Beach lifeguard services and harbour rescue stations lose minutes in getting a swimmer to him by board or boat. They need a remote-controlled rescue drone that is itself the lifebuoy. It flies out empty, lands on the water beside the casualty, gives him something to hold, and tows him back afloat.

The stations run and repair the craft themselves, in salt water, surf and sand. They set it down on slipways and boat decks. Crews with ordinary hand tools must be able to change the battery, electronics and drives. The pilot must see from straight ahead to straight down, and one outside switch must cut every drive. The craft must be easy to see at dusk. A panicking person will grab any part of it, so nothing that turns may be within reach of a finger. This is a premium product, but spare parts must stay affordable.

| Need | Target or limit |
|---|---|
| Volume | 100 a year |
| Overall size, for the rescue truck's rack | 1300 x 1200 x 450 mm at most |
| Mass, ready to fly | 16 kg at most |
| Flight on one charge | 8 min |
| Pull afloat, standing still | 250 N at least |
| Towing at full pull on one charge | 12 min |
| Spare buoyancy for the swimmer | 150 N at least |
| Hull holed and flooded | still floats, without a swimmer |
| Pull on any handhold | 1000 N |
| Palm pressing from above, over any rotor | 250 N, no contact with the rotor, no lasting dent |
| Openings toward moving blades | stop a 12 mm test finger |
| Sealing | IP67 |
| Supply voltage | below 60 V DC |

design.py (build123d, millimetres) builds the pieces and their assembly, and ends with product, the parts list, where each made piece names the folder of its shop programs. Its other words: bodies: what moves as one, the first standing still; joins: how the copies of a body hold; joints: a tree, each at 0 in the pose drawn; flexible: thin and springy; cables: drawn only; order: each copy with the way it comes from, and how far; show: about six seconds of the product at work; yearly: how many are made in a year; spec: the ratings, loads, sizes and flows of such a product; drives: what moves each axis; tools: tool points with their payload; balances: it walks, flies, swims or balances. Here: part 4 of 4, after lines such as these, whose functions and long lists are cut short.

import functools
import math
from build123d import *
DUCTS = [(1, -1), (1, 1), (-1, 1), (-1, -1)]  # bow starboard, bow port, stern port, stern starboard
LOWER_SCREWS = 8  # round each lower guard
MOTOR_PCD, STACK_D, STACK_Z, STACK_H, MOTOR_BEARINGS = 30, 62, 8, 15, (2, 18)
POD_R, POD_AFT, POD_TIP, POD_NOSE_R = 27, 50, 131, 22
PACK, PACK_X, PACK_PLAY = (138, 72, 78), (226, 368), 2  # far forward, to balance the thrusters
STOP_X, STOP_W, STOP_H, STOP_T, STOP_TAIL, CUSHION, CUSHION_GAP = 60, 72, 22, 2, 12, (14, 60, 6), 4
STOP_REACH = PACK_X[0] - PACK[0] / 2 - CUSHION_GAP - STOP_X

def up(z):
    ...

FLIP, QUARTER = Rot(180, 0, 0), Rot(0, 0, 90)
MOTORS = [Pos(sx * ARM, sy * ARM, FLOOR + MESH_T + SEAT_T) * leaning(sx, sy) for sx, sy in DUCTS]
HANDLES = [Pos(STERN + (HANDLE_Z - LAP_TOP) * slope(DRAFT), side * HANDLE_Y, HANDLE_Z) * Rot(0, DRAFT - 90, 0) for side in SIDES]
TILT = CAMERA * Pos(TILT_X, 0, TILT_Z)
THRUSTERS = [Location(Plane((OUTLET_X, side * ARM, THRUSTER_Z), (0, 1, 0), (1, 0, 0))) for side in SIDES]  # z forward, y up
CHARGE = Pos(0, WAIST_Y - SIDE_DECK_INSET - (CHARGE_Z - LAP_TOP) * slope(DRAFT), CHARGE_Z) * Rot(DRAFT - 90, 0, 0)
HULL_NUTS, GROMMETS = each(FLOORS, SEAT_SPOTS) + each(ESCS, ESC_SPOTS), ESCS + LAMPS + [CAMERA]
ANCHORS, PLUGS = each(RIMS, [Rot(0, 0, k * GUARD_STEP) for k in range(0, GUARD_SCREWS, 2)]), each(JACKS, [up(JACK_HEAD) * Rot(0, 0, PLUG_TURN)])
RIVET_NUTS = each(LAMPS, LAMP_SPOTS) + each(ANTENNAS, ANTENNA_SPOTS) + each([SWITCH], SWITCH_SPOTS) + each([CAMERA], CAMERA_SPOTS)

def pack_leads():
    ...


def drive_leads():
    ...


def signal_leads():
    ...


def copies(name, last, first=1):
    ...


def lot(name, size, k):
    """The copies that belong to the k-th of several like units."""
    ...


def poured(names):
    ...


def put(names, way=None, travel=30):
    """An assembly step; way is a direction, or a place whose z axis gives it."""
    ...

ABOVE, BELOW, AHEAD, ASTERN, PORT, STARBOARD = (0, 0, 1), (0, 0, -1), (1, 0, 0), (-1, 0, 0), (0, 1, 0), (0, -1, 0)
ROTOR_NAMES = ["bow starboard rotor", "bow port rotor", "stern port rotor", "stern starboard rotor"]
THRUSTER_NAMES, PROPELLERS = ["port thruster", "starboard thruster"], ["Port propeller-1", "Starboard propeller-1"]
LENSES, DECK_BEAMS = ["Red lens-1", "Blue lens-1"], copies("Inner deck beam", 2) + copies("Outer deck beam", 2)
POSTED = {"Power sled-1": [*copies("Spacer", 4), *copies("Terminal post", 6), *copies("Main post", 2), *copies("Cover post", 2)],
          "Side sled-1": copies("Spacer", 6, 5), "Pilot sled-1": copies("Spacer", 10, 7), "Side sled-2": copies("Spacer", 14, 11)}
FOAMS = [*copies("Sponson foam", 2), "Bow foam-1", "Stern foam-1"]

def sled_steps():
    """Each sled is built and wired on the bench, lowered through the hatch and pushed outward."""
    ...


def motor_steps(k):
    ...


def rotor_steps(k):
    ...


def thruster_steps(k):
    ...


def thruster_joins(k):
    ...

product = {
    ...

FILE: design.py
    # The hull is bonded with methacrylate, and its rivet nuts, sockets and studs are set wet in sealant.
    # Wetted screws in aluminium go in with insulating jointing compound; the others with thread locker, unless they have a locking nut, washer or patch.
    "joins": [
        *[[name, "Lower shell-1", "glue"] for name in ["Upper shell-1", "Seam bead-1", "Keel shoe-1", "Drain bush-1", "Bay floor-1", "Cooling plate-1", *FOAMS, *copies("Leak probe", 2),
                                                      *copies("Keel bulkhead", 2), "Landing bulkhead-1", *copies("Tail gusset", 2), *copies("Transom rib", 4), *copies("Brace backing", 2), *copies("Strut backing", 2)]],
        *[[name, "Upper shell-1", "glue"] for name in ["Seam bead-1", "Hatch ring-1", *copies("Hull nut", len(HULL_NUTS)), *copies("Guard anchor", len(ANCHORS)), *copies("Transom backing", 2),
                                                      *copies("Keel bulkhead", 2), "Landing bulkhead-1", *copies("Transom rib", 4), *DECK_BEAMS, *copies("Panel nut", 4, 2)]],
        *[[f"Tail gusset-{k}", f"Brace backing-{k}", "glue"] for k in (1, 2)], *[[name, "Bay floor-1", "glue"] for name in copies("Sled keeper", 4)],
        *[[name, f"Transom backing-{k}", "glue"] for k in (1, 2) for name in lot("Transom rib", 2, k)],
        *[[name, "Upper shell-1", "crimp"] for name in copies("Rivet nut", len(RIVET_NUTS))],  # each is upset behind the skin; its thin head and bulge aren't drawn
        *[[name, "Hatch ring-1", "press"] for name in copies("Hatch nut", 6)], ["Tray nut-1", "Battery tray-1", "press"],  # clinched: the sheet flows into a groove
        *[[name, "Hatch-1", "glue"] for name in ["Hatch gasket-1", *copies("Stop washer", 6)]],
        *[[f"Guard hoop-{k}", f"Lower guard-{k}", "weld"] for k in range(1, 5)],  # TIG tacks
        *[[name, f"Transom backing-{k}", "press"] for k in (1, 2) for name in lot("Handle insert", 2, k)],  # wet with retaining compound, which seals them
        *[[f"{side} handle plug-{k}", f"Stern handle-{k}", "glue"] for k in (1, 2) for side in ("Port", "Starboard")],  # with peelable sealant
        *[[name, f"Guard anchor-{k}", "press"] for k in range(1, len(ANCHORS) + 1) for name in lot("Anchor insert", 2, k)],
        *[[name, "Bay floor-1", "press"] for name in copies("Floor insert", 4)],  # knurled and set hot
        *[[name, sled_name, "press"] for sled_name, names in POSTED.items() for name in names],  # the knurl that bites isn't drawn
        *[[name, f"Lamp base-{k}", "glue"] for k, name in enumerate(LENSES, 1)],  # a lamp is sealed for good and changed whole
        *thruster_joins(1), *thruster_joins(2),  # stator and rotor are set in retaining compound; the saddles are only bedded, and their screws carry
        *[[name, web, "glue"] for k, web in enumerate(("Keel bulkhead-1", "Landing bulkhead-1"), 1) for name in ("Battery tray-1", f"Pack collar-{k}")], ["Visor-1", "Camera nose-1", "glue"],
        ["Battery cushion-1", "Battery stop-1", "glue"], ["Battery cushion-2", "Battery-1", "glue"],
        ["Flight controller-1", "Pilot plate-1", "glue"],  # double-sided foam tape
        ["Camera nose-1", "Camera housing-1", "glue"],  # a bead of peelable sealant, also under the heads of the two screws that carry
    ],
    "joints": [
        *[{"name": name, "type": "hinge", "on": "hull", "moves": name, "at": list((place * up(STACK_Z + STACK_H / 2)).position), "axis": list(place.z_axis.direction)}
          for name, place in zip(ROTOR_NAMES, MOTORS)],
        *[{"name": name, "type": "hinge", "on": "hull", "moves": name, "at": list((place * up(POD_AFT)).position), "axis": AHEAD} for name, place in zip(THRUSTER_NAMES, THRUSTERS)],
        {"name": "camera tilt", "type": "hinge", "on": "hull", "moves": "camera", "at": list(TILT.position), "axis": PORT, "range": [-90, 90]},
    ],
    # On packs that sag to 37 V a rotor reaches 10600 rpm and 2.3 N m. Each thruster pulls 140 N from rest at 6700 rpm and 1.45 N m.
    # The flight controller stops the rotors and locks them out before the thrusters may run.
    "drives": [
        *[{"joint": name, "by": [f"Motor stator-{k}", f"Motor bell-{k}"], "rated": 1.6, "peak": 2.4, "speed": 10600 * 6} for k, name in enumerate(ROTOR_NAMES, 1)],
        *[{"joint": name, "by": [f"Thruster stator-{k}", f"Thruster rotor-{k}"], "rated": 1.6, "peak": 2.6, "speed": 7000 * 6} for k, name in enumerate(THRUSTER_NAMES, 1)],
        {"joint": "camera tilt", "by": ["Servo case-1", "Servo output-1"], "rated": 0.1, "peak": 0.25, "speed": 400},
    ],
    "tools": [{"on": "Camera-1", "at": list((TILT * Pos(12, 0)).position), "payload_kg": 0}],  # it flies empty, and tows the swimmer afloat
    "balances": True,

    # 44.4 V (50.4 charged), 145 A in hover, 290 A for seconds: two packs in series, 175 A fuse, cut-out, bus bar and return bar, on 25 mm2 leads and M6 lugs.
    #   A 70 A fuse and two 6 mm2 leads to each rotor controller (36 A, 73 A peak), and three 4 mm2 phases in the downwash to its motor.
    #   A 40 A fuse and two 4 mm2 leads to each thruster driver (28 A, 50 A for a second), and 3 x 2.5 mm2 through the hull's socket and its plug to the stator.
    #   The cut-out's fused 3 A output to the control board (J1); its current sensor and both packs' isolated data ports (cell volts, temperature) to the flight controller.
    #   Charging, 25.2 V 10 A a pack, each from an isolated channel of the charger: two cores from the charge socket to each pack's protection board, which keeps them dead until a charger is on.
    # 12 V, 1 A, from the control board: radio (J3, two cores and a screen), port lamp (J5) and starboard lamp (J6), two cores each.
    # 5 V, 1.5 A, from the control board: flight controller (J2, with lamp command, leak alarm and pack voltage); each leak probe on its own pair of J4.
    #   Only the two lamps' plugs are alike, and so are their pins.
    #   The flight controller has a cable to each of the six controllers, the tilt servo, the satellite receiver and the radio.
    #   The radio has a coaxial lead to each antenna and feeds the camera through its video cable.
    # Stop: the main switch's two-core cable works the cut-out, which takes the supply off every drive. No drive has a brake or an encoder.
    "cables": pack_leads() + drive_leads() + signal_leads(),  # each unit unplugs, and has slack to be drawn out; the in-line plugs and the slack aren't drawn
    "order": [
        put("Lower shell-1"), put(["Keel shoe-1", "Drain bush-1"], BELOW), put("Drain washer-1", BELOW), put("Drain screw-1", BELOW),
        {"group": "rack", "steps": [put("Battery tray-1"), put("Tray nut-1", BELOW), put("Keel bulkhead-1", AHEAD, 260), put("Landing bulkhead-1", AHEAD, 140), put(copies("Pack collar", 2), AHEAD)]},
        put(["Cooling plate-1", *copies("Leak probe", 2), "Keel bulkhead-2", *copies("Strut backing", 2), *copies("Brace backing", 2)], ABOVE, 170),
        put("@rack", ABOVE, 170), put(copies("Tail gusset", 2), ABOVE, 100), poured(FOAMS), put(copies("Thruster socket", 2), BELOW),
        {"group": "bay", "steps": [put("Bay floor-1"), put([*copies("Floor insert", 4), *copies("Sled keeper", 4)], ABOVE)]}, put("@bay", ABOVE, 80),
        *[{"group": f"transom {k}", "steps": [put(f"Transom backing-{k}"), put(lot("Handle insert", 2, k) + lot("Transom rib", 2, k), HANDLES[0] * FLIP)]} for k in (1, 2)],
        *[{"group": f"anchor {k}", "steps": [put(f"Guard anchor-{k}"), put(lot("Anchor insert", 2, k), place, 10)]} for k, place in enumerate(ANCHORS, 1)],
        {"group": "coaming", "steps": [put("Hatch ring-1"), put(copies("Hatch nut", 6), BELOW)]},
        {"group": "deck", "steps": [
            put("Upper shell-1"), *[put(f"@anchor {k}", BELOW, 90) for k in range(1, len(ANCHORS) + 1)],  # each is drawn home by waxed screws while it cures
            put([*copies("Hull nut", len(HULL_NUTS)), *DECK_BEAMS], BELOW, 70), put("@coaming", BELOW, 70),
            *[{"put": [f"@transom {k}"], "path": [list(HANDLES[0].z_axis.direction * -2), [0, 0, -70]]} for k in (1, 2)],
            put([*copies("Rivet nut", len(RIVET_NUTS)), "Satellite receiver-1", "Vent-1"], ABOVE), put(copies("Panel nut", 3, 2), BELOW),
            put("Charge socket-1", CHARGE), put("Panel nut-4", CHARGE * FLIP)]},
        put("@deck", ABOVE, 80),  # over the harness, once the thrusters' leads are through the ribs; pins in the guard bolt holes guide it
        poured(["Seam bead-1"]),
        put(copies("Thruster driver", 2), ABOVE, 200), put(copies("Driver screw", 4), ABOVE, 200), *sled_steps(),
        put(copies("Grommet", len(GROMMETS)), ABOVE, 90), put(copies("Rotor controller", 4), ABOVE, 90), put(copies("Controller screw", 16), ABOVE),
        *[step for k in range(1, 5) for step in motor_steps(k)],
        put(copies("Lower guard bolt", len(DUCTS) * LOWER_SCREWS), ABOVE), put(copies("Lower guard nut", len(DUCTS) * LOWER_SCREWS), BELOW),
        *thruster_steps(1), *thruster_steps(2),
        put(copies("Stern handle", 2), HANDLES[0]), put(copies("Handle sleeve", 4), HANDLES[0], 60), put(copies("Handle bolt", 4), HANDLES[0], 60),
        put(copies("Port handle plug", 2) + copies("Starboard handle plug", 2), HANDLES[0]),
        put([*copies("Deck handle", 2), *copies("Antenna", 2), "Switch gasket-1", *copies("Stop washer", 10, 7)], ABOVE),
        {"group": "switch", "steps": [put("Switch plate-1"), put("Main switch-1", ABOVE), put("Panel nut-1", BELOW)]}, put("@switch", ABOVE),
        put([*copies("Lamp base", 2), "Camera housing-1"], ABOVE),
        put([*copies("Deck handle screw", 8), *copies("Antenna screw", 4), *copies("Lamp screw", 4), *copies("Switch plate screw", 4), *copies("Housing screw", 4), *copies("Lamp board", 2)], ABOVE),
        put(copies("Lamp board screw", 4), ABOVE), put(LENSES, ABOVE),
        {"group": "tilt", "steps": [put(["Servo case-1", "Servo output-1"]), put("Camera cradle-1", PORT), put("Cradle screw-1", PORT), put("Camera-1", AHEAD), put(copies("Cradle screw", 3, 2), ASTERN)]},
        {"group": "nose", "steps": [put("Camera nose-1"), put("Visor-1", AHEAD), put("@tilt", ASTERN, 45), put(copies("Servo screw", 2), ABOVE)]},
        put("@nose", AHEAD), put(copies("Nose screw", 2), ASTERN, 45),
        {"group": "aft pack", "steps": [put("Battery-1"), put("Battery cushion-2", AHEAD)]},
        *[{"put": [name], "path": [[-x, 0, 0], [0, 0, 200]]} for name, x in zip(("Battery-2", "@aft pack"), reversed(PACK_X))],
        {"group": "stop", "steps": [put("Battery stop-1"), put("Battery cushion-1", AHEAD)]},
        {"put": ["@stop"], "path": [[-STOP_X - STOP_REACH / 2, 0, 0], [0, 0, 200]]}, put("Thumb screw-1", ABOVE, 200),
        *[step for k in range(1, 5) for step in rotor_steps(k)],
        {"group": "lid", "steps": [put("Hatch-1"), put(["Hatch gasket-1", *copies("Stop washer", 6)], BELOW)]}, put("@lid", ABOVE), put(copies("Hatch screw", 6), ABOVE),
    ],
    "show": [
        {"light": True, "seconds": 0.4},
        {"move": {**{name: (-1) ** k * 1080 for k, name in enumerate(ROTOR_NAMES, 1)}, "camera tilt": 60}, "seconds": 1.5, "steady": True},
        {"move": {**{name: (-1) ** k * 2160 for k, name in enumerate(ROTOR_NAMES, 1)}, "camera tilt": -40}, "seconds": 1.5, "steady": True},
        {"move": {"port thruster": -1440, "starboard thruster": 1440, "camera tilt": 0}, "seconds": 1.8, "steady": True},
        {"move": {"port thruster": -720, "starboard thruster": 2160}, "seconds": 1, "steady": True},
    ],
    "spec": {"size": [1180, 1050, 380], "grams": 16000, "volts": 44.4, "ip": 67,
             "loads": [{"on": "Stern handle-1", "newtons": 1000, "way": ASTERN}, {"on": "Deck handle-1", "newtons": 1000, "way": ABOVE}, {"on": "Shroud-1", "newtons": 140, "way": AHEAD},
                       {"on": "Upper guard-1", "newtons": 250, "way": BELOW}]},
}
